We supply small die-casting foundries, and they keep asking for the same thing: a robot arm on a floor track that ladles molten aluminium at the melting furnace, runs down the line and pours into the holding furnaces at the casting machines. Today people do this with hand ladles and trolleys. We plan 20 a year, and I want the first ones working on customers' floors soon, so nothing should depend on big tooling orders. Aim for a build cost of about €50,000 with one track section.

It must carry 60 kg of metal at about 720 °C, and reach wells 1.5 m from the track's centreline on either side. A full ladle has to stay level while the arm moves, and mustn't tip if the power fails. Lines are 20 to 80 m long and travel speed is 0.6 m/s. On the move, the machine has a strip 1 m wide between furnaces. It carries its own control cabinet, plus a bin for at least 100 litres of dross that lifts off without tools.

Customers unload with a fork truck, so the machine without its track must stay under 1.5 t. Track sections have to go into a 20 ft container, 5.9 m inside. Supply is 380 V three-phase, with 11.3 kW for the motors. Operators stay outside the fence. Teaching follows ISO 10218: 250 mm/s at most, with an enabling switch.

---

## What 60 kg over a well asks

The metal is not the whole load. I estimate 44 kg for ladle and yoke and 53 kg for the wrist with its tilt drive, so 157 kg hangs on the arm. The worst cases are:

- arm straight out to the side, ladle full: tipping and holding torque
- stopping the swing or the travel with a full ladle
- standing over the melt: heat at the wrist

## One file on a 1 m strip

A 570 wide cabinet beside an arm whose shoulder motors span 850 would need 1,420. So robot, bin and cabinet stand in line on one carriage. The widest points are the side rollers' flanges, at 898 from side to side.

| Choice | Taken | Alternative, and why it loses |
|---|---|---|
| Elbow drive | motor at the shoulder, 260 crank and link | motor and reducer at the elbow: 48 kg × 9.81 × 0.65 m = 310 N m more on the shoulder, and a motor nearer the melt |
| Levelling | two rods and a rocker | a wrist servo: a sixth motor, when the other five already use up the 11.3 kW |
| Travel | rack and pinion | driven wheel: at full side reach the far wheels under the robot carry no load, and would slip |
| Supply | enclosed conductor rail between the beams | cable chain: a long trough in the strip, open to dross |

With a 750 lower arm and an 850 forearm, the load's centre reaches 222 + 750 sin 60° + 850 cos 5° − 77 + 70 = 1,711 mm from the swing axis.

## Keeping a narrow carriage on its rails

At full side reach I estimate 4,140 N m of tipping against 3,190 N m restoring from the weight on the four wheels under the robot, on a 600 gauge. Ballast to close the gap would be 950 / (9.81 × 0.3) = 320 kg, which takes the 1,265 kg machine past 1.5 t. Instead, two cam followers on each side run under the rail head. Each of the far pair holds about 950 / 0.62 / 2 = 0.8 kN. Eccentric collars take up their play.

Two pairs of flanged rollers guide the carriage on the near rail only. Three more stand off and act as catches, so a gauge 2 mm too wide can't wedge it.

Each section is two racks long, 4.5 m; three racks would make 6.7 m, too long for the container. The rail heads are screwed to their webs over shims, so they can be set straight after welding.

## Five axes: need against supply

| Axis | Need | Drive gives, rated |
|---|---|---|
| Travel | 1,325 kg × 1 m/s² = 1.3 kN | 15 N m × 10 / 0.04 m, less losses: 3.4 kN |
| Swing | 157 kg × 1.7² × 0.79 rad/s² = 360 N m for the load, to reach 45°/s in 1 s | 9.5 N m × 128, less losses: 970 N m |
| Shoulder | about 1,600 N m, of which the balancer holds 630 | reducer limit 1,570 N m |
| Elbow | 157 × 9.81 × 0.85 = 1,310 N m; about 1,340 with the arm's own weight | reducer limit 1,570 N m |
| Tilt | about 225 N m at the scoop | 420 N m at the scoop, 315 N m tipped right out |

Without the balancer the shoulder would hold more than its reducer's rating. Its spring gives 148 mm × 20.5 N/mm = 3.0 kN on a 0.206 m lever. A larger reducer would do it too, at more weight and cost.

The swing reducer's own bearings take the arm's overhang, about 4 kN m against 8.8 kN m rated. The lower arm is a box: 12 mm sides with 8 mm plates front and back, because swing and travel twist it.

## Tilting a ladle beside its own heat

A motor on the tilt axis would hang next to the melt. So the servo stands on top of a column and turns a 16 × 4 ball screw through 33:69 gears. A slider and pull rod work a 110 lever on the yoke. At the scoop the rod pulls 9.5 kN on a 44 mm arm, which gives the 420 N m.

The screw's support bearing is at the top, away from the heat. Below, a 1.5 mm bright stainless shield hangs 4 mm under the wrist plate. The ball nut and wrist bearings have grease for 150 °C.

## Making twenty a year

| Pieces | Material | Process |
|---|---|---|
| Weldments of arm, turret and wrist | S355 | laser-cut plate and turned hubs, welded; seats finished afterwards |
| Track, carriage, bin | S235; rail heads, webs and follower brackets S355; racks C45; cable tray DC01 | sawn sections and laser-cut plate; bin walls and tray bent, rack teeth milled |
| Pedestal | cast iron | sand-cast, seats milled |
| Ladle | cast iron, refractory wash | sand-cast, 8 mm wall |
| Wheels, rollers, spacers | C45 | turned |
| Pivot pins | 42CrMo4 | turned |
| Cabinet, drive box | DC01; cabinet floor, chassis and plinth S235 | cut and bent |
| Heat shield | stainless 304 | laser-cut |

At this volume plate work needs only jigs, and changes after the first installations are cheap. The pedestal earns a pattern because cone, ribs and plug tunnel come out in one piece; it asks for 1.5° of draft. Welding moves plates, so reducer seats and pivot bores are cut last.

Servos, reducers, gearbox, ball screw, bearings and switchgear are bought. All wheels, side rollers, rod eyes and wrist eyes use one size of bearing, 3206, 23 in all.

## Cables through a turning arm

Power and signals for the arm leave the cabinet through its floor, lie in a tray under the deck and reach two plugs of different sizes behind the pedestal. The harness makes one loose turn in the pedestal, which takes the twist of ±170°, and rises through the hollow swing reducer. Conduits lead on to the shoulder motors and, inside the arms, to the wrist. Commands pass by radio; the cell's stop buttons and gate switches use the conductor rail's control poles.

## Putting it together, and getting back in

1. Level and anchor the track; screw on rail heads and racks.
2. Lower the carriage on; add the remaining rollers and the followers from the side.
3. Fit decks, travel drive, pedestal, swing reducer and turret.
4. Hang lower arm and crank, then slide in the shoulder reducers from outside.
5. Add forearm, rocker, link, rear rod and balancer.
6. Fit the wrist, front rod, yoke and ladle, then cabinet and bin.

Rollers and followers unscrew with the carriage in place. The ladle comes off with four screws. Pins through paired holes set the zeros of swing, shoulder and elbow.

## Check against the brief

| Target | Verdict |
|---|---|
| 60 kg of metal | the ladle has room: about 0.10 m² × 0.27 m = 27 l between lip and sloping bottom alone, for 60 / 2.37 = 25 l; holding torques within rating by estimate; to be tested with cold ballast |
| 1.5 m either side | met: 1,711 mm; if buffers take 10° of the shoulder's range, 222 + 750 sin 50° + 850 cos 5° − 77 + 70 = 1,636 mm |
| Ladle level, no tipping without power | levelled by rods, and every motor has a brake; to be tested |
| 0.6 m/s | 143 rpm at the pinion, 1,430 at the motor; to be tested loaded |
| 20 to 80 m lines | sections join by fishplates, and one alone gives 1.55 m of travel; a full line is to be tested |
| 1 m strip | met: 898 mm, arm along the track |
| Under 1.5 t | 1,265 kg estimated; to be weighed |
| 5.9 m container | met: 4.64 m with fishplates on |
| 380 V, 11.3 kW | met: 3 + 3 + 2.3 + 2 + 1 kW |
| 100 l bin, no tools | met: 129 l to the brim; it stands on the deck over two coned pins, without screws |
| Operators outside, teaching to ISO 10218 | radio, key switch and enabling switch are there; the 250 mm/s limit isn't in the model yet, and must be set in the safety controller and tested; the whole is to be assessed |
| €50,000 | not costed; bought parts and shop hours, with one track section, must be added up before release; served by plate weldments, passive levelling and the shared bearing |

Weak spots of the first units, none of which I accept:

- An emergency swing stop with a full ladle may bring the lower arm's fork corner to about 350 MPa, which leaves almost nothing below the yield of S355. This needs strain gauges before full-speed stops are allowed. The back plate must be thickened at that corner until a calculation shows at most 355 / 1.5 = 237 MPa; its extra weight comes on the shoulder.
- Shoulder and elbow have software limits only, and the swing's hard stop has no cushion and only 2° of room for one. Both joints, and the angle between the two arms, must get hard stops; these and the swing's need buffers that stop a full ladle at full speed without bending the arm. The ranges must shrink by the buffers' travel, with the bin still in reach.
- The controller must keep the ladle off bin and cabinet, and limit the tilt when the forearm is level or higher. An ordinary controller can fail with a full ladle on the arm. So the motors have safety-rated encoders, but the cabinet drawn has only a safety relay, which can't read them. A safety controller must be added that gets their positions over the drives' bus and can stop the drives. The limits that it has to watch must still be worked out, with the distance that the ladle runs on while it stops, and then tested; the price of these parts has yet to be added up.
- The wrist plate's temperature behind the shield is unproven. Thermocouples must show, in the first hot trial, that it stays under the 150 °C of the grease; if not, the shielding must be improved.

## No hot metal until the arm stops safely

The model that follows doesn't yet have the cures for the first two weak spots, and for the third it has the encoders but neither the safety controller nor the limits. All three hold up its release, and so does the heat measurement that comes after them.

design.py (build123d, millimetres) builds the pieces and their assembly, and ends with product, the parts list, where each made piece names the folder of its shop programs. Part 1 of 6:

FILE: design.py
"""Rail-mounted ladling robot for molten aluminium: a four-axis parallelogram arm, a dross bin and the control cabinet on one carriage."""

from collections import Counter, namedtuple
from functools import cache
from math import acos, atan2, cos, degrees, dist, pi, radians, sin, sqrt, tan

from build123d import *


def polar(r, angle, at=(0, 0)):
    return (at[0] + r * cos(radians(angle)), at[1] + r * sin(radians(angle)))


def bolt_circle(n, d, start=0):
    return [polar(d / 2, start + 360 * i / n) for i in range(n)]


def grid(xs, ys):
    return [(x, y) for x in xs for y in ys]


def heading(a, b):
    return degrees(atan2(b[1] - a[1], b[0] - a[0]))


# Metric screws: pitch and clearance hole
PITCH = {3: 0.5, 4: 0.7, 5: 0.8, 6: 1, 8: 1.25, 10: 1.5, 12: 1.75, 16: 2, 20: 2.5}
CLEAR = {3: 3.4, 4: 4.5, 5: 5.5, 6: 6.6, 8: 9, 10: 11, 12: 13.5, 16: 17.5, 20: 22}
LEAD_IN = 0.5  # the chamfer of a milled seat
EDGE_BREAK, SHEET_BREAK = 0.5, 0.3  # ground on the cut edges that a hand meets, of flat plate, and of thin or bent sheet
SLIP = 0.02  # comes off a pin or pilot
DIAMOND_PLAY, DIAMOND_LAND, DIAMOND_FLANK = 0.03, 1.5, 30  # a diamond pin only clocks a piece that a pilot or a round dowel centres
PRESS, BUSH_PRESS, PIN_PRESS = 0.03, 0.045, 0.06  # the interference of a bearing ring or dowel, of a bush, and of a link pin (H7/u6)
SEAT_PLAY = 0.15  # in the seat of a reducer, whose spigot is h7
CLINCH_HOLE, STUD_HOLE = 5.4, 4  # for self-clinching nuts and studs M4
FIXTURE_HOLE = 6.6  # for the screws that hold a plate while it is bored
WELD_GAP = 0.4  # on the diameter, round a hub that is welded into a cut hole
FACING = 2  # the depth of a seat that is faced after welding
ZERO_D, ZERO_R = 7, 162  # a pin through these holes sets an axis to its zero

# Track: one section with rack and conductor rail from end to end; more are added with fishplates, and the rear post and flag move on
MODULE, PINION_TEETH, RACK_TEETH, BACKLASH = 4, 20, 179, 0.5
PINION_AT, PINION_R, TOOTH = (-390, -135), MODULE * PINION_TEETH / 2, MODULE * pi
TRACK_START, TRACK_LENGTH, GAUGE = PINION_AT[0] - 10 * TOOTH, 4498, 600  # two racks long, so that their pitch runs on over a joint
BEAM, BEAM_WALL = 160, 6
WEB_W, WEB_H, HEAD_W, HEAD_H = 20, 35, 50, 25
HEAD_SCREWS = [(59 + 365 * i, 0) for i in range(13)]  # the head is shimmed level and set straight on the welded web
RAIL_TOP = BEAM + WEB_H + HEAD_H
TIE_W, TIE_H, TIE_WALL, TIE_LENGTH = 100, 60, 5, GAUGE - BEAM
TIE_X = [-440 + 870 * i for i in range(6)]
ANCHOR_L, ANCHOR_W, ANCHOR_T, ANCHOR_HOLES = 220, 380, 15, grid([-80, 80], [-110, 110])
JACK_SCREWS, JACK_L = grid([80], [-160, 160]), 40  # level the track before it is grouted
FISH_L, FISH_W, FISH_T, FISH_HOLES = 220, 80, 10, [35, 80]
TIE_TOP = ANCHOR_T + TIE_H
POST_W, POST_H, POST_CAP_T, POST_FOOT, POST_SCREWS = 80, 241, 4, (160, 150, 15), grid([-64, 64], [-55, 55])
BUFFER_D, BUFFER_L, BUFFER_Z = 80, 40, 288
ACCESS, ACCESS_Z, ACCESS_SCREWS = (80, 110, 40), 160, grid([0], [-63, 63])  # the radio access point, on the rear post
TRAVEL = (-50, 1500)  # of one section; an installed line runs 20 to 80 m
RACK, RACK_Z, RACK_LENGTH = 40, 110, RACK_TEETH * TOOTH
RACK_AT = (TRACK_START, PINION_AT[1] - PINION_R)
RACK_HOLES, RACK_HOLE_D = [(125 + 250 * i, -22) for i in range(9)], 10  # the holes have room to set the mesh
LEDGE_W, LEDGE_T, LEDGE_Y = 40, 25, -TIE_LENGTH / 2 - RACK_AT[1]
# One switch over a flag slows the carriage to 100 mm/s, 275 before the buffer touches; both stop it
SENSOR_X, SENSOR_SCREW_Z, STOP_RUN = [-150, 85], [245, 275], 40
FLAG, FLAG_L, FLAG_Y, FLAG_SCREWS = 30, 290, 248, [(45, 0), (245, 0)]
FLAG_X = [TRAVEL[0] + SENSOR_X[1] + STOP_RUN - FLAG_L, TRAVEL[1] + SENSOR_X[0] - STOP_RUN]
# The conductor rail hangs slot down under a steel hood
HOOD, HOOD_T, HOOD_TOP, HANGER_H, HANGER_X = 100, 4, 210, 12, [249 + 800 * i for i in range(6)]
HANGER_HOLE, HANGER_SCREW_L = 8, 12  # each hanger may stand 1 off its place, under a flanged screw
DUCT_Y, DUCT_W, DUCT_H, DUCT_SLOT = 160, 56, 70, 10
DUCT_Z = HOOD_TOP - HOOD_T - HANGER_H - DUCT_H
TOW_W, TOW_T, TOW_Y, TOW_Z, TOW_PIN = 60, 6, 95, 102, 12  # a fork, in which the collector's pin floats

# The pivot of every wheel, roller and rod eye: one bearing 3206 between two spacers
PIN_D, PIN_HEAD_D, PIN_HEAD_T, CAP_DISC_T = 30, 60, 6, 8
BEARING_D, BEARING_W, BEARING_LIP = 62, 23.8, 54
CLIP_GROOVE_D, CLIP_GROOVE_W = 65, 2.15  # for a circlip DIN 472 62 x 2
FORK_GAP, SPACER_D, EYE_D, EYE_W, EYE_FLAT = 50, 40, 84, 40, 37
FORK_T, STUB_T = 20, 25
SPACER_L = (FORK_GAP - BEARING_W) / 2
SLEEVE_FLOAT = 1  # the welded forks of the link have a stepped pin and a sliding sleeve in place of the spacers

# Carriage
DECK_W, CAR_X, CAR_BOTTOM, CAR_TOP = 780, 300, 223, 350
END_T, FRAME_TOP, FRAME_END = 20, 382, 2320
WHEEL_D, WHEEL_X = 120, [-210, 230]
WHEEL_Z = RAIL_TOP + WHEEL_D / 2
WHEEL_PLATE_Y = [s * (GAUGE / 2 + k * (FORK_GAP + FORK_T) / 2) for s in (-1, 1) for k in (-1, 1)]
TAIL_L, TAIL_WHEEL_X = 250, -45
TAIL_X = FRAME_END - END_T - TAIL_L / 2
CROSS_X = [CAR_X, FRAME_END - 2 * END_T - TAIL_L, FRAME_END - END_T]
TUBE_W, TUBE_H, TUBE_WALL, TUBE_Y, CROSS_TUBE_X = 60, 80, 6, 355, [900, 1540]
# Two pairs of rollers on the near rail guide the carriage; the other three stand off on a second shim and only hook under the heads as catches, so the gauge is free
ROLLER_X, TAIL_ROLLER_X = [-70, 150], 35
ROLLER_D, HOOK_D, ROLLER_PLAY, HOOK_PLAY, SHIM_T = 110, 134, 0.15, 1, 2  # shims set the one play, the screws' holes the other
ROLLER_Z = CAR_BOTTOM - FORK_GAP / 2
HOOK_T = RAIL_TOP - HEAD_H - HOOK_PLAY - ROLLER_Z + EYE_W / 2
BLOCK_W, BLOCK_L, BLOCK_H, BLOCK_SCREWS = 90, 83, 80, grid([-31, 31], [-22, 22])
BLOCK_Z, BLOCK_SEAT = CAR_BOTTOM + BLOCK_H / 2, FORK_GAP / 2 + FORK_T + SHIM_T
BLOCK_PIN = (HEAD_W + ROLLER_D) / 2 + ROLLER_PLAY - BLOCK_SEAT
# Against tipping, two cam followers KRE 30 on each side run under the rail head; their eccentric collars take up the play and press them lightly on it
HOLD_X, HOLD_W, HOLD_T, HOLD_Z, HOLD_LEG_T = 40, 80, 40, (166, 198, CAR_BOTTOM - 2, 300), 13
HOLD_IN, HOLD_SCREWS = (GAUGE + HEAD_W) / 2 + 3, grid([-20, 20], [BLOCK_Z - 22, BLOCK_Z + 22])
HOLD_STEP = WHEEL_PLATE_Y[-1] + FORK_T / 2 - HOLD_IN
FOLLOWER_D, FOLLOWER_W, FOLLOWER_RIB, FOLLOWER_STUD_L, FOLLOWER_COLLAR, FOLLOWER_THROW = 30, 14, 0.6, 25, 15, 0.5
FOLLOWERS, FOLLOWER_SET = grid([-19, 19], [RAIL_TOP - HEAD_H - FOLLOWER_D / 2]), 4.5  # degrees past touching: 0.04 of preload
BED_T, BED_W, BED_SET, DECK_T = 20, 740, 6, 10
# The wheel plates are screwed to the frame after their pins have drawn them tight on the bearings
FRAME_SCREW_Z, BED_TIES = [243, 285], grid([-200, 200], [CAR_TOP + BED_T / 2])
FRAME_SCREWS, BED_SCREW_X = grid(WHEEL_PLATE_Y, FRAME_SCREW_Z), [-250 + 170 * i for i in range(4)]
BED_SCREWS, DECK_SCREWS = grid(BED_SCREW_X, WHEEL_PLATE_Y[::2]), grid(BED_SCREW_X, WHEEL_PLATE_Y[1::2])
DECK_Z = CAR_TOP + BED_T + DECK_T
TONGUE_X, TONGUE_Y, TONGUE_STEP = -500, (-340, 20), -335
LEAD_HOLE, LEAD_HOLE_D, FRAME_HOLE, FRAME_HOLE_AT = (-376, -252), 52, 60, (-215, 290)
REAR_DECK_T, REAR_DECK_SCREW_X = 8, [360, 900, 1440, 1980]
REAR_DECK_Z = FRAME_TOP + REAR_DECK_T
TRUNK_HOLE, CABINET_HOLE, CABLE_WAY = (354, 0), (1660, 0), (60, 220)
LANES, ENTRY, ENTRY_HOLE, ENTRY_SCREWS = grid([-13, 13], [s * y for s in (-1, 1) for y in (40, 58, 76, 94)]), (100, 250, 8), 14.5, grid([-41, 41], [-100, 100])
DECK_EARTH = (1590, 130)
# The cables under the deck lie in a tray, and are tied to it at each pair of slots
TRAY_X, TRAY_Y, TRAY_Z, TRAY_T, TRAY_SLOT = (CAR_X + END_T, 1565), (-250, 88), 260, 2, (20, 6)
TRAY_SLOTS = grid([480 + 250 * i for i in range(5)], [-234, -186, -130, -70, -28, 28, 68])

# Servo motors, each with a brake and a safety-rated absolute encoder
Servo = namedtuple("Servo", "frame corner flange stator brake encoder pilot pcd screw shaft reach key key_l tap socket")
ARM_SERVO = Servo(180, 233, 20, 110, 36, 26, 114.3, 200, 12, 35, 65, 10, 34, 8, 28)
TRAVEL_SERVO = Servo(150, 200, 16, 150, 34, 26, 130, 165, 10, 28, 58, 8, 27, 8, 28)
SWING_SERVO = Servo(130, 165, 14, 135, 48, 38, 110, 145, 8, 22, 55, 6, 24, 8, 28)
TILT_SERVO = Servo(100, 135, 10, 105, 35, 24, 95, 115, 8, 19, 35, 6, 22, 6, 23)
PILOT_H, SOCKET_H, SIGNAL_SOCKET, KEY_H = 4, 12, 18, 3
PLUG_STAND = {28: 82, 23: 32, 18: 20}

# Travel gearbox, 10 : 1
GEARBOX_RATIO, GEARBOX_FLANGE, GEARBOX_FLANGE_T, GEARBOX_PCD, GEARBOX_TOP = 10, 180, 16, 226, 30
GEARBOX_D, GEARBOX_L, GEARBOX_SHAFT, GEARBOX_KEY, PINION_KEYWAY = 120, 185, 32, 10, 19.3

# Pedestal
FOOT_X, FOOT_W, FOOT_T = (-290, 280), 520, 25
FOOT_HOLES = [polar(280, a + 90 * i) for i in range(4) for a in (30, 45, 60)]
FOOT_DOWELS, DOWEL_D, SPOT_D, SPOT_DEPTH = [(-255, -200), (250, 200)], 12, 28, 2
CONE_R, CONE_H, NECK_R, PEDESTAL_H, PEDESTAL_WALL, DRAFT = 230, 110, 175, 220, 16, 1.5
RIB_ANGLES, RIB_T, RIB_R, RIB_H, BLEND = [72, 108, 160, 200, 252, 288], 16, 250, 135, 4
PAD_ANGLE, PAD_R, PAD_W, PAD_H = 135, 240, 36, 190
TUNNEL_W, TUNNEL_H, TUNNEL_WALL, TUNNEL_FLOOR = 216, 190, 26, 40
TUNNEL_SCREWS = grid([-93, 93], [60, 160])
PLUG_PLATE_W, PLUG_PLATE_Z, PLUG_PLATE_T = 410, (15, 195), 15
# Sockets of size 24 B for power and 16 B for signals, so that neither plug fits the other's
Han = namedtuple("Han", "h cut pitch y")
POWER_HAN, SIGNAL_HAN = Han(120, 112, 130, -49), Han(93, 86, 103, 58)
HAN_W, HAN_CUT_W, HAN_PITCH_W, HAN_Z = 43, 35, 32, 105
# The swing's hard stop, 2 degrees beyond each end of its range
STOP_R, STOP_PEG, STOP_SEAT, STOP_SEAT_Z = 198, (28, 30), (183, 246), TUNNEL_H - FACING
STOP_T, STOP_FOOT, STOP_H, STOP_SCREWS = 25, (120, 25), 100, [-45, 45]
SWING_ZERO_R, SWING_ZERO = 205, -15

# Swing reducer of size 200C, from the top of the pedestal
SWING_SPIGOT, SWING_SPIGOT_L, SWING_FLANGE, SWING_FLANGE_T, SWING_H = 300, 27, 347, 30, 75
SWING_HOLES = bolt_circle(16, 324, 11.25)
SWING_CARRIER_D, SWING_SLEEVE, SWING_HOLLOW, SWING_GEAR_Z = 284, 76, 70, 43
SWING_RACE = (294, -15, 22)  # the main bearings: their diameter, and their lower and upper faces
TURRET_HOLES = [polar(116, s * a) for a in (18, 54, 90, 122) for s in (-1, 1)]
SWING_MODULE, SWING_TEETH, SWING_RATIO = 2.5, (18, 66), 34.86
SWING_MOTOR_X = -SWING_MODULE * sum(SWING_TEETH) / 2
SWING_GEAR_HOLE, SWING_DOWEL = SWING_MODULE * (SWING_TEETH[0] + 2) + 6, (116, 0)

# Turret; the cheek's sizes are from the shoulder axis
TURRET_Z = DECK_Z + PEDESTAL_H + SWING_H - FACING
SHOULDER = (-222, 1068)
TURRET_BASE_X, TURRET_BASE_T = (-215, 150), 25
TURRET_FIXTURE = grid([-185], [-45, 45]) + grid([130], [-125, 125])
SWING_GREASE = [polar(64, -30), polar(64, 30)]  # nipple and vent plug
CHEEK_IN, CHEEK_T, CHEEK_FOOT = 150, STUB_T, TURRET_Z - SHOULDER[1]
CHEEK = [(0, 0, 178), (-58, -290, 34), (15, CHEEK_FOOT + 60, 60), (358, CHEEK_FOOT + 20, 20), (215, -140, -60)]
CONDUIT_HOLE, CONDUIT_HOLE_D, CONDUIT_D = (85, -282), 44, 25
BAR_AT, BAR_D = (-88, -282), 44
CHEEK_FIXTURE = [(60, -200), (320, -360), (30, -360), (-160, -30)]
APRON_FOOT, APRON_T = (8, CHEEK_FOOT + 12), 12
GUSSET_X, GUSSET_W, GUSSET_H, GUSSET_T = -200, 75, 220, 12
ANCHOR_PIN = (-30, 220)

# Shoulder reducers of size 160E, from their seat in the cheek
RV_RATIO, RV_SPIGOT, RV_FLANGE, RV_FLANGE_T, RV_REAR, RV_REAR_Z, RV_OUT = 145, 240, 280, 20, 216, 40, -60
RV_CARRIER_D, RV_PILOT, RV_PILOT_H, RV_BOLT_Z = 190, 70, 5, 23
RV_RACE = (206, -45, 15)
RV_CASE_HOLES, RV_BOLTS = bolt_circle(12, 260, 15), bolt_circle(6, 116)
INPUT_D, INPUT_Z = 50, (-20, 66)
ADAPTER_H, ADAPTER_FLANGE_T, ADAPTER_D, ADAPTER_SEAL = 60, 15, 236, (72, 30)
NIPPLE_Z, O_RING_Z, O_RING_GROOVE = 26, 31, (3.1, 2.1)
RV_DOWEL, RV_DOWEL_D, RV_DOWEL_L = polar(58, 30), 10, 24
RV_DOWEL_DEPTH = RV_DOWEL_L / 2 + 2  # both of a pin's holes are blind, so it can't work out
RV_SEAT = CHEEK_IN + CHEEK_T - FACING
HUB_FACE = RV_SEAT + RV_OUT

# Lower arm, along its axis from the shoulder
ARM_L, ARM_ANGLE = 750, 90 + 19.5
ARM_IN, ARM_T = 76, 12
ARM_OUT = ARM_IN + ARM_T
ARM_FOOT, ARM_HEAD = (0, 0, 112), (ARM_L, 0, 58)
ARM_FOOT_HOLE, ARM_WINDOW, ARM_FIXTURE = 176, (225, 655, 52), [(150, 22), (ARM_L - 40, 0), (ARM_L + 40, 0)]
CONDUIT_Y = 61.5  # along the far side, through a clip
TAB_L, TAB_W, TAB_T, TAB_HOLE, ARM_TAB_Y, BELLY_TAB_AT = 75, 30, 6, 60, -18, 620  # two more clips, one on each side of the elbow
ELBOW_BOW = [(ARM_L + 60, -110, 0), (25, 105, 0)]  # the conduit's corners on lower arm and forearm: the bow between them is its slack as the elbow folds
EDGE_GUARD = (330, 500)  # under the conduit, where it leaves the forearm
SKIN_T, SKIN_SET = 8, 3
ARM_FRONT, ARM_FRONT_WINDOWS = (85, 625), [(225, 595, 84)]
ARM_BACK, ARM_BACK_WINDOWS, ARM_BACK_R = (205, 575), [(100, 300, 116), (338, 557, 110)], 50  # forks round the crank, and ends clear of the tail lugs at full reach
BULKHEAD_AT, BULKHEAD_T, BULKHEAD_W, BULKHEAD_HOLE = 450, 10, 136, (90, 116)
ARM_HUB_D, ARM_RING_D, ARM_RING_L = 200, 210, 24
HUB_BEARING, HUB_FLOAT = (150, 190, 20), 1.5  # 61830 C3; its outer ring slides, so that the far reducer alone locates the arm
ELBOW = polar(ARM_L, ARM_ANGLE, SHOULDER)

# Forearm, from the elbow, with +x toward its tail
FOREARM_L, FOREARM_ANGLE = 850, 38.5
FOREARM_IN, FOREARM_T = FORK_GAP / 2 + FORK_T, 10
FOREARM_OUT = FOREARM_IN + FOREARM_T
NOSE, THROAT, KNUCKLE, HUMP = (-FOREARM_L, 0, 42), (-165, -38, -80), (0, 0, 58), (44, 83, 112)
FOREARM_WINDOWS, FOREARM_WINDOW_W, FOREARM_WINDOW_SLOPE = [(256, 520), (588, 840)], 52, 9.2
ROOF_T, ROOF_L, ROOF_BEND, ROOF_LIP = 6, 735, 45, 15
SEAM, SEAM_DEPTH = [(-9, 47), (165, 82)], 1  # from the elbow across the hump; the sides are cut in one piece, and the seam is milled
ROOF_WINDOWS = [(-655, -508, 40), (-437, -295, 40), (-218, -75, 40)]
BELLY, BELLY_WINDOWS = (130, 640), [(200, 380, 44), (430, 600, 44)]
CRANK_L, CRANK_LEAD = 260, 6.5
TAIL_PIN, TAIL_R = polar(CRANK_L, CRANK_LEAD), 52
CRANK_HUB_R, CRANK_EYE_R, CRANK_CORE_D, CORE_PROUD = 90, 46, HUB_BEARING[0], 6
NOSE_BOSS_D, NOSE_BOSS_T, FOREARM_FIXTURE = 64, 15, [(-FOREARM_L - 26, 0), (-FOREARM_L + 26, 0), (-65, 0)]
WRIST = polar(-FOREARM_L, FOREARM_ANGLE, ELBOW)

# Elbow: tapered roller bearings 32010 and seals 60 x 80 x 8
ELBOW_PIN_D, TAPER_D, TAPER_W, TAPER_SET, SEAL_W, SLEEVE_D = 50, 80, 20, 12, 8, 60
CONE_ABUTMENT_D, CUP_ABUTMENT_D = 56, 73  # at the small end of a 32010, clear of its cage
ELBOW_HUB_D, ELBOW_HUB_L, ELBOW_BOSS_D, ELBOW_BOSS_T, COLLAR_D = 100, 140, 96, 15, 70
ELBOW_NIPPLE_ANGLE = 210  # the forearm's grease nipple points into the crook of the elbow, away from the conduit
ELBOW_SPACER_L = ARM_IN - ELBOW_HUB_L / 2 + TAPER_SET
ROCKER_HUB_IN, ROCKER_HUB_L, ELBOW_NUT_T, ELBOW_THREAD_L = 94, 86, 13, 21
ELBOW_NUT_AT = ROCKER_HUB_IN + ROCKER_HUB_L - TAPER_SET + ELBOW_SPACER_L

# Levelling linkage, on the far side
LEVEL_Y = CHEEK_IN - FORK_GAP / 2
LEVEL_FRONT, LEVEL_REAR, ROCKER_EYE_R = polar(250, 115), polar(200, 33), 40
ROCKER_FIXTURE = [polar(175, 115), polar(125, 33), polar(85, 74)]
ROD_D, ROD_WALL, LINK_D, LINK_WALL = 34, 4, 38, 5

# Balancer, along its axis from the pin on the turret
BALANCER_OUT = CHEEK_IN + FORK_GAP / 2
BALANCER_FOOT = (SHOULDER[0] + ANCHOR_PIN[0], SHOULDER[1] + ANCHOR_PIN[1])
BALANCER_L = dist(BALANCER_FOOT, ELBOW)
CAN_D, CAN_WALL, CAN_START, CAN_L, CAN_FLOOR_T = 114, 4, 70, 360, 15
CAN_LID_T, CAN_LID_SPIGOT, CAN_NECK_D, CAN_NECK_L, CAN_SCREW_SET = 18, 24, 60, 38, 13  # off the robot the eye seats on the neck, and the spring is captive
PISTON_T, PISTON_ROD_D, PISTON_ROD_L, PISTON_THREAD_L = 15, 30, 367, 42
SPRING_WIRE, SPRING_D, SPRING_COILS, SPRING_FREE = 11, 100, 10, 320
PISTON_SEAT = BALANCER_L - EYE_FLAT - PISTON_ROD_L
SPRING_FITTED = CAN_START + CAN_L - CAN_LID_SPIGOT - PISTON_SEAT
ROD_BUSH = (30.1, 36, 30)
CAN_JACKS = grid([0], [-47, 47])  # in place of their plugs, two M8 screws push the piston out to fitting length

# Wrist, from the wrist pin
TABLE_X, TABLE_W, TABLE_TOP, TABLE_T = (-198, 212), 400, -51, 12
TABLE_NOTCH = (52, 124)  # room for the forearm
ROD_WAY, CHEEK_WAY = [(-89, -51, 92), (-89, -6, 34)], (-100, -51, 18)  # just what the pull rod and its fork need; the plate is shut under the ball screw
SHIELD_X, SHIELD_W, SHIELD_T, SHIELD_GAP, SHIELD_SCREWS = (-185, 185), 328, 1.5, 4, grid([-160, 0, 160], [-135, 135])  # bright sheet between melt and wrist plate
COLUMN_X, COLUMN_IN, COLUMN_T, COLUMN_TOP = (-170, -53), 60, 10, 259
COLUMN_HEEL = (56, 84)
COLUMN_WINDOWS = [(-156, -146, -15, 170), (-116, -70, 60, 240)]
COLUMN_SCREWS = grid([-158, -66], [-COLUMN_IN - COLUMN_T / 2, COLUMN_IN + COLUMN_T / 2])
FACE_WINDOW = (70, -20, 235)
GUARD_X, GUARD_Y, GUARD_T, GUARD_TOP, GUARD_WINDOW = (-132, 40), -182, 10, 90, (-84, 28, 96, 36)
GUARD_SCREWS, PYRO_X, PYRO_SCREWS, PYRO, PYRO_TUBE = [-107, 18], -147, [8, 48], 30, 20  # it sights the bath beside the ladle
CAP_T, BOX_X, BOX_W, BOX_Z, BOX_T, BOX_SET = 25, (-177, -11), 180, (270, 514), 1.5, 0.5
BOX_SCREW_X, BOX_SCREW_Z, BOX_HOLE = [-140, -58], 277, (-52, 335)
LEG_W, LEG_T, LEG_IN, LEG_TENON = 60, 15, 170, 40  # the tenon goes through the wrist plate, and is welded from both sides
PROBE_X, PROBE_Y, PROBE_L, PROBE_TIPS, PROBE_SCREWS = [88, 108, 128], 222, 410, [-430, -390, -360], [(120, 160), (145, 160)]
PROBE_HOLDER_T, SENSOR_LEADS = 20, [(-105, -79), (-162, 79)]
JUNCTION_X, JUNCTION_Y, JUNCTION_H, JUNCTION_SCREWS = (-173, -151), (-30, 30), 40, grid([-162], [-38, 38])  # for the sensors' 24 V leads only
GLAND_D, GLAND_L, GLAND_THREAD = 36, 24, 32

# Tilt drive: spur gears, a ball screw 16 x 4 that hangs from its bearing, and a slider with a forked pull rod that pivots on the screw's axis
SCREW_X, SCREW_D, SCREW_LEAD, SCREW_FOOT, SCREW_KEY = -100, 16, 4, -42, (4, 14)
GUIDE_X, GUIDE_Y, GUIDE_D, GUIDE_SEAT, GUIDE_BUSH_D = -138, 38, 25, 8, 31
GUIDE_PLAY, GUIDE_FOOT, GUIDE_SLOT = 0.14, GUIDE_D + 0.05, GUIDE_D + 2  # pressing takes 0.035 of a bush's play; the far bar's foot floats in a slot, as the plate grows with the heat
TOP_BEARING, TOP_BEARING_SEAT, TOP_BEARING_HOLES = (12, 55, 25), 10, bolt_circle(3, 42)  # ZKLF 1255
TILT_MODULE, TILT_TEETH, TILT_BACKLASH, TILT_MESH = 1, (33, 69), 0.1, 45
TILT_MOTOR_AT = polar(TILT_MODULE * sum(TILT_TEETH) / 2, TILT_MESH)  # from the screw
TILT_WHEEL_W, TILT_WHEEL_HUB, TILT_PINION_W, TILT_PINION_HUB = 12, (22, 8), 14, (30, 14)
TILT_COLLAR, TILT_PINION_KEYWAY, PINION_CAP_D = (24, 8), TILT_SERVO.shaft / 2 + 2.8, 28  # a cap draws the keyed pinion against the collar of the motor's shaft
STOOL, STOOL_H, STOOL_ROOM, STOOL_DOWELS, STOOL_DOWEL_DEPTH = 132, 58, (76, 47), [(-25, 60), (70, -32)], 12
SLIDER_H, SLIDER_W, SLIDER_NOSE = 56, 114, (22, 62)
NUT_D, NUT_FLANGE, NUT_FLANGE_T, NUT_HOLES = 28, 48, 10, bolt_circle(4, 38, 45)
ROD_FORK_L, ROD_FORK_IN, ROD_FORK_T, ROD_FORK_W, ROD_FORK_BLOCK, FORK_PIVOT_D, FORK_BUSH_D = 175, 32, 10, 25, 30, 12, 16
ROD_END_D, ROD_END_W, ROD_END_L, PULL_L, PULL_ENGAGE, PULL_THREAD = 16, 21, 64, 408, 22, 45
CLEVIS_GAP, CLEVIS_T, CLEVIS_SCREW_L = ROD_END_W + 1, 12, 35  # the welded levers leave room for the rod end, and the screw's head stands clear of them

# Ladle and yoke, from the tilt axis; the yoke's sizes are along the rim
TILT_AT, CARRY = (77, -266), 10
LEVER_L, LEVER_ANGLE = 110, 174
LEVER_PIN = polar(LEVER_L, LEVER_ANGLE)
PULL_FOOT = polar(LEVER_L, LEVER_ANGLE - CARRY, TILT_AT)
SLIDER_Z = PULL_FOOT[1] + sqrt(PULL_L**2 - (SCREW_X - PULL_FOOT[0]) ** 2)
YOKE_IN, YOKE_T, YOKE_BOLTS = 187, 12, {16: (-122, -68), 12: (-14, -68)}  # two sizes, so that the ladle fits one way round only
LADLE_SHIM_T, LUG_LEAD = 1.5, 5  # the ladle goes in with play, and is shimmed tight
LUG_OUT = YOKE_IN - LADLE_SHIM_T
YOKE_BEAM, YOKE_BEAM_T, YOKE_EAVES, YOKE_RIDGE = (-150, -44), 20, -12, 8
TRUNNION_D, TRUNNION_L, TRUNNION_BUSH_D, SHOULDER_THREAD_L = 16, 20, 22, 18  # shoulder screws ISO 7379
TRUNNION_SHIM_T = 1.5  # picked to leave 0.5 between leg and yoke
LADLE_WALL, LADLE_ROUND, LADLE_RIM, LUG_TOP, LUG_X, LUG_IN = 8, 22, -97, -46, (-140, 6), 148
LADLE_PARTING = -58
LIP, BROW, CHIN, KEEL = (-338, 20, -154), (-182, 165, -66), (-180, 157, -420), (-218, 54, -494)
NAPE, HAUNCH, SOLE = (110, 164, -112), (90, 158, -455), (10, 54, -566)

# Dross bin
BIN_X, BIN_L, BIN_W, BIN_H, BIN_T = 1020, 490, 560, 495, 5
BIN_FOOT_H, BIN_FOOT_W, BIN_FOOT_T, BIN_FOOT_X = 65, 50, 6, 195
BIN_PINS = [(BIN_X - BIN_FOOT_X + 28, 220), (BIN_X + BIN_FOOT_X - 28, -220)]
BIN_PIN_D, BIN_PIN_TIP, BIN_PIN_H, BIN_PIN_HOLE = 30, 6, 40, 32  # the cone finds the bin from 13 aside

# Cabinet, from the foot of its back wall
CABINET_X, CABINET_D, CABINET_W, CABINET_H, CABINET_T = 1400, 345, 570, 1100, 2
DESK_FLAT, DESK_SLOPE, RETURN_W, PLINTH_H, PLINTH_T, PLINTH_FLANGE = 60, 16, 24, 50, 4, 50
FRONT_H = 1005
PLINTH_SCREW_X, PLINTH_SCREW_SET = [60, 285], 31
FLOOR_T, CHASSIS_X, CHASSIS_T, CHASSIS_Z = 4, 40, 4, (70, 790)
LID_LAP, LID_SCREW_Z, PANEL_EARTH, LID_EARTH = 30, FRONT_H - 15, (-200, 120), (50, -230)
FRONT_SCREWS = grid([15 - CABINET_W / 2], [60, 500, 940])  # the front panel is a door, hung at its far edge
DOOR_HINGE_Z, DOOR_HINGE_SET = [150, 820], 40
FAN, FAN_CUT, FAN_AT, FAN_SCREWS = 120, 92, [(-100, 878), (100, 878)], [(-54, 0), (54, 0)]
LOUVRE, LOUVRE_AT = (44, 12, 6), [(82 + 52 * i, z + 19 * k) for i in range(4) for z in (134, 339) for k in range(7)]
# Behind the louvres of each side lie a filter and a blind hood, which is open only at its ends
FILTER, FILTER_AT, FILTER_RIM, FILTER_STUDS = (228, 382, 10), (160, 294), 23, grid([-70, 70], [-180, 180])
FILTER_HOOD_T, FILTER_HOOD_H = 1.5, 12
SWITCH_AT, SWITCH, SWITCH_CUT, SWITCH_SCREWS = (250, 717), 66, 40, [(0, -27), (0, 27)]
HINGE_Y, HINGE_W, HINGE_T, HINGE_SCREWS, HINGE_SET = [-195, 195], 55, 7, [-15, 15], 22
SCREEN_AT, SCREEN, SCREEN_CUT, SCREEN_SCREWS = (150, 60), (170, 230), (140, 200), [(-77, 0), (77, 0)]
STOP_AT, STOP_D = (150, -170), 22
# On the far side: antenna, mode switch, and the teach pendant with its socket and holder
ANTENNA_AT, KEY_SWITCH_AT, PENDANT_SOCKET_AT, PENDANT_AT = (150, 990), (260, 940), (285, 520), (195, 580)
PENDANT, PENDANT_SOCKET, HOLDER_T, HOLDER_SCREWS = (160, 226, 55), (23, 15), 8, grid([0], [20, 80])
# The gear on the chassis, as width, height, depth and places (y, z)
Gear = namedtuple("Gear", "w h depth places")
ARM_DRIVE = Gear(100, 230, 200, [(-168, 645), (-58, 645)])
SMALL_DRIVE = Gear(80, 180, 180, [(45, 645), (135, 645), (225, 645)])
RADIO = Gear(30, 110, 90, [(-230, 400)])
CONTROLLER = Gear(150, 110, 90, [(-135, 400)])
SUPPLY = Gear(80, 125, 115, [(-13, 400)])
BREAKER = Gear(72, 90, 75, [(-169, 190)])
CONTROL_BREAKER = Gear(36, 90, 75, [(-225, 190)])
DRIVE_BREAKER = Gear(54, 90, 75, [(158, 400), (217, 400)])
MAINS_FILTER = Gear(70, 170, 90, [(-95, 190)])
CONTACTOR = Gear(55, 90, 95, [(-28, 190), (33, 190)])
SAFETY_RELAY = Gear(45, 100, 115, [(87, 190)])
LEVEL_RELAY = Gear(36, 90, 70, [(132, 190)])
RESISTOR = Gear(60, 190, 30, [(205, 195)])
GEAR = [ARM_DRIVE, SMALL_DRIVE, RADIO, CONTROLLER, SUPPLY, BREAKER, CONTROL_BREAKER, DRIVE_BREAKER, MAINS_FILTER, CONTACTOR, SAFETY_RELAY, LEVEL_RELAY, RESISTOR]
LUG, LUG_T, EARTH_AT, EARTH_LUG_T = 16, 3, (60, 95), 0.8
BRAKE_PITCH = 24  # between the channels of the brake board
BOARD, BOARD_T, BOARD_AT, BOARD_HOLES, STANDOFF_H = (160, 90), 1.6, (79, 400), grid([-74, -12, 36, 74], [-39, 39]), 12


# ---------------------------------------------------------------- sketches and features that many pieces use

ON_BASE = (Align.CENTER, Align.CENTER, Align.MIN)


def outline(*corners, on=Plane.XY):
    """A polygon; a third number rounds that corner."""
    with BuildSketch(on) as sketch:
        Polygon(*[c[:2] for c in corners], align=None)
        for x, y, r in [c for c in corners if len(c) > 2]:
            fillet(sketch.vertices().sort_by_distance((x, y, 0))[0], r)
    return sketch.sketch


def tangent(a, b):
    """The line that runs round the circles a and b (x, y, r), with them on its left: its ends and its outward direction."""
    way = heading(a, b) - degrees(acos((a[2] - b[2]) / dist(a[:2], b[:2])))
    return polar(a[2], way, a), polar(b[2], way, b), way


def belt(*circles):
    """The outline drawn tight round circles (x, y, r), anticlockwise; a negative radius is a hollow."""
    runs = [tangent(a, b) for a, b in zip(circles, circles[1:] + circles[:1])]
    with BuildSketch() as sketch:
        with BuildLine():
            for circle, (_, come, before), (go, end, after) in zip(circles, runs[-1:] + runs, runs):
                turn = (after - before) % 360 - 360 * (circle[2] < 0)
                ThreePointArc(come, polar(circle[2], before + turn / 2, circle), go)
                Line(go, end)
        make_face()
    return sketch.sketch


def half_section(*corners):
    """The section (r, z) of a round piece; a third number chamfers that corner."""
    with BuildSketch(Plane.XZ) as sketch:
        Polygon(*[c[:2] for c in corners], align=None)
        for r, z, size in [c for c in corners if len(c) > 2]:
            chamfer(sketch.vertices().sort_by_distance((r, z, 0))[0], size)
    return sketch.sketch


def ring_section(bore, d, length, edge=0.5):
    return half_section((bore / 2, 0, edge), (d / 2, 0, edge), (d / 2, length, edge), (bore / 2, length, edge))


Fold = namedtuple("Fold", "points t radius")


def folded(fold):
    """The section of a bent sheet, about its middle line."""
    ways = [heading(a, b) for a, b in zip(fold.points, fold.points[1:])]
    sides = {1: [], -1: []}
    for point, before, after in zip(fold.points, ways[:1] + ways, ways + ways[-1:]):
        turn = (after - before + 180) % 360 - 180
        for hand, corners in sides.items():
            corner = polar(hand * fold.t / 2 / cos(radians(turn / 2)), before + turn / 2 + 90, point)
            corners.append((*corner, fold.radius + fold.t * (turn * hand < 0)) if turn else corner)
    return outline(*sides[-1], *reversed(sides[1]))


def box_section(w, h, wall, on=Plane.YZ):
    with BuildSketch(on) as sketch:
        RectangleRounded(w, h, 2 * wall)
        RectangleRounded(w - 2 * wall, h - 2 * wall, wall, mode=Mode.SUBTRACT)
    return sketch.sketch


def windows(rows, radius, on=Plane.XY):
    """Windows (from, to, width) in a row along x."""
    with BuildSketch(on) as sketch:
        for start, end, width in rows:
            with Locations(((start + end) / 2, 0)):
                RectangleRounded(end - start, width, radius)
    return sketch.sketch


def facing(at, way):
    """A place whose z points out of the face, along way."""
    return Plane(origin=at, z_dir=way).location


def holes(places, d, depth=None):
    with Locations(*places):
        Hole(d / 2, depth)


@cache
def boring(d, depth):
    with BuildPart() as part:
        revolve(half_section((0, 0), (0, -depth), (d / 2, -depth), (d / 2, -LEAD_IN), (d / 2 + LEAD_IN, 0)))
    return part.part


def seats(places, d, depth=100):
    tool = boring(d, depth)
    with Locations(*places):
        add(tool, mode=Mode.SUBTRACT)


def deburred(points, d, t):
    """Holes through a plate that stay open, with both mouths chamfered."""
    seats(level(points, t) + [facing((x, y, 0), (0, 0, -1)) for x, y in points], d)


@cache
def blind_thread(d, depth):
    core, floor = (d - PITCH[d]) / 2, depth + 3 * PITCH[d]
    with BuildPart() as part:
        revolve(half_section((0, 0), (0, -floor - 0.6 * core), (core, -floor), (core, -depth), (d / 2, -depth), (d / 2, 0)))
    return part.part


def tapped(places, d, depth):
    tool = blind_thread(d, depth)
    with Locations(*places):
        add(tool, mode=Mode.SUBTRACT)


@cache
def blind_hole(d, depth):
    with BuildPart() as part:
        revolve(half_section((0, 0), (0, -depth - 0.3 * d), (d / 2, -depth), (d / 2, 0)))
    return part.part


def drilled(places, d, depth):
    tool = blind_hole(d, depth)
    with Locations(*places):
        add(tool, mode=Mode.SUBTRACT)


def countersunk(places, d):
    with Locations(*places):
        CounterSinkHole(CLEAR[d] / 2, 1.12 * d, counter_sink_angle=90)


def level(points, z):
    return [(x, y, z) for x, y in points]


def block(xs, ys, zs, mode=Mode.ADD):
    with Locations((sum(xs) / 2, sum(ys) / 2, sum(zs) / 2)):
        Box(*(abs(b - a) for a, b in (xs, ys, zs)), mode=mode)


def round_bar(d, z0, z1, at=(0, 0), mode=Mode.ADD):
    with Locations((*at, (z0 + z1) / 2)):
        Cylinder(d / 2, abs(z1 - z0), mode=mode)


def break_edges(part, size=EDGE_BREAK, axis=Axis.Z):
    """Chamfers outline and windows on the first and the last face along the axis."""
    first, *_, last = part.faces().sort_by(axis)
    chamfer(first.edges() + last.edges(), size)


def is_cut(face, t):
    """A face that runs across a sheet's thickness."""
    return any(abs(edge.length - t) < 0.001 for edge in face.edges())


def sheet_rim(part, t):
    """The cut edges round a bent sheet, on both of its skins."""
    borders = Counter(edge for face in part.faces() if not is_cut(face, t) for edge in face.outer_wire().edges())
    return [edge for edge, count in borders.items() if count == 1]


def dressed(blank, t):
    """A bent sheet with its rim broken."""
    with BuildPart() as part:
        add(blank)
        chamfer(sheet_rim(part, t), SHEET_BREAK)
    return part.part


def across(w):
    return (-w / 2, w / 2)


# ---------------------------------------------------------------- track


def make_track_beam():
    """Its +y side faces out."""
    with BuildPart() as part:
        extrude(box_section(BEAM, BEAM, BEAM_WALL), TRACK_LENGTH)
        break_edges(part, axis=Axis.X)
        holes([facing((x, BEAM / 2, 0), (0, 1, 0)) for end in FISH_HOLES for x in (end, TRACK_LENGTH - end)], 10, BEAM_WALL)
        holes([(start + x - TRACK_START, FLAG_Y - GAUGE / 2, BEAM / 2) for start in FLAG_X for x, _ in FLAG_SCREWS], 6, BEAM_WALL)
    return part.part


def make_fishplate():
    with BuildPart() as part:
        with BuildSketch():
            RectangleRounded(FISH_L, FISH_W, 6)
        extrude(amount=FISH_T)
        holes([(s * x, 0) for x in FISH_HOLES for s in (-1, 1)], CLEAR[12])
    return part.part


def make_rail_web():
    with BuildPart() as part:
        block((0, TRACK_LENGTH), across(WEB_W), across(WEB_H))
        break_edges(part, axis=Axis.X)
        tapped(level(HEAD_SCREWS, WEB_H / 2), 10, 23)
    return part.part


def make_rail_head():
    with BuildPart() as part:
        block((0, TRACK_LENGTH), across(HEAD_W), across(HEAD_H))
        break_edges(part, axis=Axis.X)
        countersunk(level(HEAD_SCREWS, HEAD_H / 2), 10)
    return part.part


def make_tie():
    with BuildPart() as part:
        extrude(box_section(TIE_W, TIE_H, TIE_WALL), TIE_LENGTH / 2, both=True)
    return part.part


def make_anchor_plate():
    with BuildPart() as part:
        with BuildSketch():
            RectangleRounded(ANCHOR_L, ANCHOR_W, 10)
        extrude(amount=ANCHOR_T)
        break_edges(part)
        holes(ANCHOR_HOLES, CLEAR[20])  # for M20 floor anchors
        holes(JACK_SCREWS, 16)
        holes(POST_SCREWS, 12)
    return part.part


def make_rack_ledge():
    with BuildPart() as part:
        block((0, TRACK_LENGTH), (LEDGE_Y, LEDGE_Y + LEDGE_W), (-LEDGE_T, 0))
        break_edges(part, axis=Axis.X)
        holes([(start + x, y) for start in (0, RACK_LENGTH) for x, y in RACK_HOLES], 8)
    return part.part


def make_rack():
    """The origin is on the pitch line, in the first gap."""
    flank = tan(radians(20))
    half = TOOTH / 4 + BACKLASH / 4
    tip, root = half + MODULE * flank, half - 1.25 * MODULE * flank
    floor = -1.25 * MODULE
    teeth = [(TOOTH * i + x, y) for i in range(RACK_TEETH) for x, y in ((root, floor), (tip, MODULE), (TOOTH - tip, MODULE), (TOOTH - root, floor))]
    with BuildPart() as part:
        extrude(outline((0, floor), (0, MODULE - RACK), (RACK_LENGTH, MODULE - RACK), (RACK_LENGTH, floor), *reversed(teeth)), RACK)
        holes(RACK_HOLES, RACK_HOLE_D)
    return part.part


def make_stop_post():
    with BuildPart() as part:
        extrude(box_section(TIE_W, POST_W, TIE_WALL, on=Plane.XY), POST_H)
        holes([facing((x, POST_W / 2, ACCESS_Z + z), (0, 1, 0)) for x, z in ACCESS_SCREWS], 4, TIE_WALL)
    return part.part


def make_post_cap():
    with BuildPart() as part:
        with BuildSketch():
            RectangleRounded(TIE_W - TIE_WALL, POST_W - TIE_WALL, 1.5 * TIE_WALL)
        extrude(amount=POST_CAP_T)
    return part.part


def make_post_foot():
    with BuildPart() as part:
        with BuildSketch():
            RectangleRounded(*POST_FOOT[:2], 8)
        extrude(amount=POST_FOOT[2])
        holes(POST_SCREWS, CLEAR[12])
    return part.part


def make_switch_flag():
    with BuildPart() as part:
        block((0, FLAG_L), across(FLAG), across(FLAG))
        countersunk(level(FLAG_SCREWS, FLAG / 2), 6)
    return part.part


def make_conductor_hood():
    with BuildPart() as part:
        extrude(outline((0, 0), (HOOD, 0), (HOOD, HOOD_T), (HOOD_T, HOOD_T), (HOOD_T, HOOD), (0, HOOD), on=Plane.YZ), TRACK_LENGTH)
        break_edges(part, axis=Axis.X)
        holes(grid(HANGER_X, [TIE_LENGTH / 2 - DUCT_Y]), HANGER_HOLE)
    return part.part


# ---------------------------------------------------------------- pivots


def bearing_seat(d, *outside):
    """The section of a wheel or eye: its outside, and a seat with a shoulder, a circlip groove and a lead-in."""
    face, seat, w = EYE_W / 2, d / 2, BEARING_W / 2
    groove = [(seat, w + CLIP_GROOVE_W), (CLIP_GROOVE_D / 2, w + CLIP_GROOVE_W), (CLIP_GROOVE_D / 2, w), (seat, w)]
    return half_section(*outside, (seat, face, 1), *groove, (seat, -w), (BEARING_LIP / 2, -w), (BEARING_LIP / 2, -face, 0.5))


def make_wheel():
    """The load goes round its bearing's outer ring, which is therefore pressed in (N7)."""
    with BuildPart() as part:
        revolve(bearing_seat(BEARING_D - PRESS, (WHEEL_D / 2, -EYE_W / 2, 2), (WHEEL_D / 2, EYE_W / 2, 2)))
    return part.part


def make_side_roller():
    """Runs on the side of the rail head; its flange hooks under the head. Its bearing is pressed in (N7)."""
    hook = HOOK_T - EYE_W / 2
    with BuildPart() as part:
        revolve(bearing_seat(BEARING_D - PRESS, (HOOK_D / 2, -EYE_W / 2, 1), (HOOK_D / 2, hook, 1), (ROLLER_D / 2, hook), (ROLLER_D / 2, EYE_W / 2, 2)))
    return part.part


def make_eye():
    with BuildPart() as part:
        revolve(bearing_seat(BEARING_D, (EYE_D / 2, -EYE_W / 2, 1), (EYE_D / 2, EYE_W / 2, 1)))
        split(bisect_by=Plane.YZ.offset(EYE_FLAT), keep=Keep.BOTTOM)  # the flat that its rod is welded to
    return part.part


def make_floating_eye():
    """The near eye of the wrist. Its bearing slides in a plain bore, so that the far one alone locates the wrist"""
    seat, face = (BEARING_D + SLIP) / 2, EYE_W / 2
    with BuildPart() as part:
        revolve(half_section((seat, -face, 1), (EYE_D / 2, -face, 1), (EYE_D / 2, face, 1), (seat, face, 1)))
        split(bisect_by=Plane.YZ.offset(EYE_FLAT), keep=Keep.BOTTOM)
    return part.part


def pin_section(grip):
    r, tip = (PIN_D - SLIP) / 2, 1 - grip
    return half_section((0, tip), (r, tip, 1), (r, 0), (PIN_HEAD_D / 2, 0, 0.5), (PIN_HEAD_D / 2, PIN_HEAD_T, 1), (0, PIN_HEAD_T))


def headed_pin(grip):
    """Ends 1 short of its grip, so that the cap draws the stack tight."""
    with BuildPart() as part:
        revolve(pin_section(grip))
        tapped([facing((0, 0, 1 - grip), (0, 0, -1))], 10, 22)
    return part.part


def make_fork_pin():
    return headed_pin(FORK_GAP + 2 * FORK_T)


def make_stub_pin():
    return headed_pin(FORK_GAP + STUB_T)


def make_roller_pin():
    return headed_pin(FORK_GAP + BLOCK_H)

def make_wrist_pin():
    with BuildPart() as part:
        revolve(pin_section(FORK_GAP + FOREARM_T))
        holes([(0, 0)], CLEAR[12])
    return part.part


def make_link_pin():
    """Pressed into one plate of the fork; its step bears on the inner ring."""
    r, step, seat = (PIN_D - SLIP) / 2, -FORK_T - SPACER_L, (SPACER_D + PIN_PRESS) / 2
    tip = -FORK_GAP - 2 * FORK_T
    with BuildPart() as part:
        revolve(half_section((0, tip), (r, tip, 1), (r, step), (seat - 0.5, step), (seat - 0.5, -FORK_T - 2), (seat, -FORK_T), (seat, 0), (PIN_HEAD_D / 2, 0, 0.5), (PIN_HEAD_D / 2, PIN_HEAD_T, 1), (0, PIN_HEAD_T)))
        tapped([facing((0, 0, tip), (0, 0, -1))], 10, 22)
    return part.part


def make_link_sleeve():
    """Slides through the other plate, so that the cap clamps the inner ring and not the fork."""
    with BuildPart() as part:
        revolve(ring_section(PIN_D, SPACER_D - SLIP, SPACER_L + FORK_T + SLEEVE_FLOAT))
    return part.part


def make_pin_cap():
    with BuildPart() as part:
        revolve(half_section((0, 0), (PIN_HEAD_D / 2, 0, 0.5), (PIN_HEAD_D / 2, CAP_DISC_T, 1), (0, CAP_DISC_T)))
        countersunk([(0, 0, CAP_DISC_T)], 10)
    return part.part


def make_pivot_spacer():
    with BuildPart() as part:
        revolve(ring_section(PIN_D + 0.1, SPACER_D, SPACER_L))
    return part.part


# ---------------------------------------------------------------- carriage


def end_threads(xs):
    return [facing((x, z, FORK_T / 2), (s, 0, 0)) for x, s in zip(xs, (-1, 1)) for z in FRAME_SCREW_Z]


def make_wheel_plate():
    ends = (END_T - CAR_X, CAR_X)
    with BuildPart() as part:
        block(ends, (CAR_BOTTOM, CAR_TOP), (0, FORK_T))
        seats([(x, WHEEL_Z, FORK_T) for x in WHEEL_X], PIN_D)
        holes(grid(SENSOR_X, SENSOR_SCREW_Z), 5)
        holes([(x + u, BLOCK_Z + v) for x in ROLLER_X for u, v in BLOCK_SCREWS], 12)
        holes([(HOLD_X + x, z) for x, z in HOLD_SCREWS], 12)
        tapped(end_threads(ends) + [facing((x, CAR_TOP, FORK_T / 2), (0, 1, 0)) for x in BED_SCREW_X], 10, 23)
    return part.part


def make_tail_wheel_plate():
    with BuildPart() as part:
        block(across(TAIL_L), (CAR_BOTTOM, FRAME_TOP), (0, FORK_T))
        seats([(TAIL_WHEEL_X, WHEEL_Z, FORK_T)], PIN_D)
        holes([(TAIL_ROLLER_X + u, BLOCK_Z + v) for u, v in BLOCK_SCREWS], 12)
        tapped(end_threads(across(TAIL_L)), 10, 23)
    return part.part


def end_plate(top, screws):
    y = DECK_W / 2
    with BuildPart() as part:
        extrude(outline((-y, CAR_BOTTOM, 35), (y, CAR_BOTTOM, 35), (y, top), (-y, top)), END_T)
        break_edges(part)
        holes([FRAME_HOLE_AT], FRAME_HOLE)
        holes([(0, BUFFER_Z)], 12)
        holes(screws, CLEAR[10])
    return part.part


def make_front_plate():
    return end_plate(CAR_TOP, FRAME_SCREWS)


def make_cross_plate():
    return end_plate(FRAME_TOP, FRAME_SCREWS + BED_TIES)


SIDE_TUBE_X = (CROSS_X[0] + END_T, CROSS_X[1])


def make_side_tube():
    with BuildPart() as part:
        extrude(box_section(TUBE_W, TUBE_H, TUBE_WALL), SIDE_TUBE_X[1] - SIDE_TUBE_X[0])
        holes([(x - SIDE_TUBE_X[0], 0, TUBE_H / 2) for x in REAR_DECK_SCREW_X], 6, TUBE_WALL)
    return part.part


def make_cross_tube():
    with BuildPart() as part:
        extrude(box_section(TUBE_W, TUBE_H, TUBE_WALL), TUBE_Y - TUBE_W / 2, both=True)
    return part.part


def make_roller_block():
    with BuildPart() as part:
        block((0, BLOCK_L), across(BLOCK_W), across(BLOCK_H))
        seats([(BLOCK_PIN, 0, BLOCK_H / 2)], PIN_D)
        holes([facing((BLOCK_L, y, z), (1, 0, 0)) for y, z in BLOCK_SCREWS], CLEAR[12])
    return part.part


def make_roller_shim():
    with BuildPart() as part:
        with BuildSketch():
            RectangleRounded(BLOCK_W, BLOCK_H, 4)
        extrude(amount=SHIM_T)
        holes(BLOCK_SCREWS, CLEAR[12])
    return part.part


def make_follower_bracket():
    """Screwed to the outer wheel plate; its leg reaches down beside the rail head."""
    bottom, knee, shoulder, top = HOLD_Z
    corners = [(bottom, 0), (shoulder, 0), (shoulder, HOLD_STEP), (top, HOLD_STEP), (top, HOLD_T), (knee, HOLD_T), (knee, HOLD_LEG_T), (bottom, HOLD_LEG_T)]
    with BuildPart() as part:
        extrude(outline(*corners, on=Plane.YZ), HOLD_W / 2, both=True)
        holes(HOLD_SCREWS, CLEAR[12])
        seats([facing((x, z, 0), (0, 0, -1)) for x, z in FOLLOWERS], FOLLOWER_COLLAR)
    return part.part


TRAY_WALLS, TRAY_TOP = (TRAY_Y[0] + TRAY_T / 2, TRAY_Y[1] - TRAY_T / 2), FRAME_TOP - TUBE_H
TRAY_FOLD = Fold([(TRAY_WALLS[0], TRAY_TOP), (TRAY_WALLS[0], TRAY_Z - TRAY_T / 2), (TRAY_WALLS[1], TRAY_Z - TRAY_T / 2), (TRAY_WALLS[1], TRAY_TOP)], TRAY_T, 2.5)


def make_cable_tray():
    """Its z runs along the track."""
    with BuildPart() as part:
        extrude(folded(TRAY_FOLD), TRAY_X[1] - TRAY_X[0])
        with BuildSketch(Plane.ZX.offset(TRAY_Z)):
            with Locations(*[(x - TRAY_X[0], y) for x, y in TRAY_SLOTS]):
                SlotOverall(*TRAY_SLOT)
        extrude(amount=-TRAY_T, mode=Mode.SUBTRACT)
    return part.part


def make_tow_arm():
    """The origin is the collector's pin."""
    x, slot, top = TOW_W / 2, TOW_PIN / 2 + 0.5, FRAME_TOP - TUBE_H - TOW_Z
    half = [(slot, 14, 3), (slot, -10), (slot + 6, -16), (x, -16, 4), (x, top)]
    with BuildPart() as part:
        extrude(outline(*half, *[(-c[0], *c[1:]) for c in reversed(half)]), TOW_T)
    return part.part


GEARBOX_HOLES = [(PINION_AT[0] + x, PINION_AT[1] + y) for x, y in bolt_circle(4, GEARBOX_PCD, 45)]


def deck_outline(width, inset):
    """With a tongue in front, for the travel drive."""
    y, front, nose, step, near, far = width / 2, inset - CAR_X, TONGUE_X + inset, TONGUE_STEP + inset, TONGUE_Y[0] + inset, TONGUE_Y[1] - inset
    return outline((CAR_X, -y), (CAR_X, y), (front, y, 5), (front, far, 10), (nose, far, 5), (nose, near, 5), (step, near, 10), (step, -y, 5))


def make_bed_plate():
    with BuildPart() as part:
        extrude(deck_outline(BED_W, BED_SET), BED_T)
        break_edges(part)
        seats([(*PINION_AT, BED_T)], GEARBOX_D)
        holes([LEAD_HOLE], LEAD_HOLE_D)
        holes(GEARBOX_HOLES, 10)
        holes(FOOT_HOLES, 16)
        holes(FOOT_DOWELS, DOWEL_D - PRESS)
        holes(DECK_SCREWS, 12)
        countersunk(level(BED_SCREWS, BED_T), 10)
        tapped([facing((CAR_X, y, BED_T / 2), (1, 0, 0)) for y, _ in BED_TIES], 10, 23)
    return part.part


def make_robot_deck():
    with BuildPart() as part:
        extrude(deck_outline(DECK_W, 0), DECK_T)
        break_edges(part)
        holes([PINION_AT], GEARBOX_D + 2)
        holes([LEAD_HOLE], LEAD_HOLE_D)
        holes(GEARBOX_HOLES + DECK_SCREWS, CLEAR[10])
        holes(FOOT_HOLES, CLEAR[16])
        holes(FOOT_DOWELS, DOWEL_D + 1)
    return part.part


REAR_DECK_SCREWS = grid(REAR_DECK_SCREW_X, [-TUBE_Y, TUBE_Y])
PLINTH_SCREWS = grid([CABINET_X + x for x in PLINTH_SCREW_X], across(CABINET_W - PLINTH_T + 2 * PLINTH_SCREW_SET))
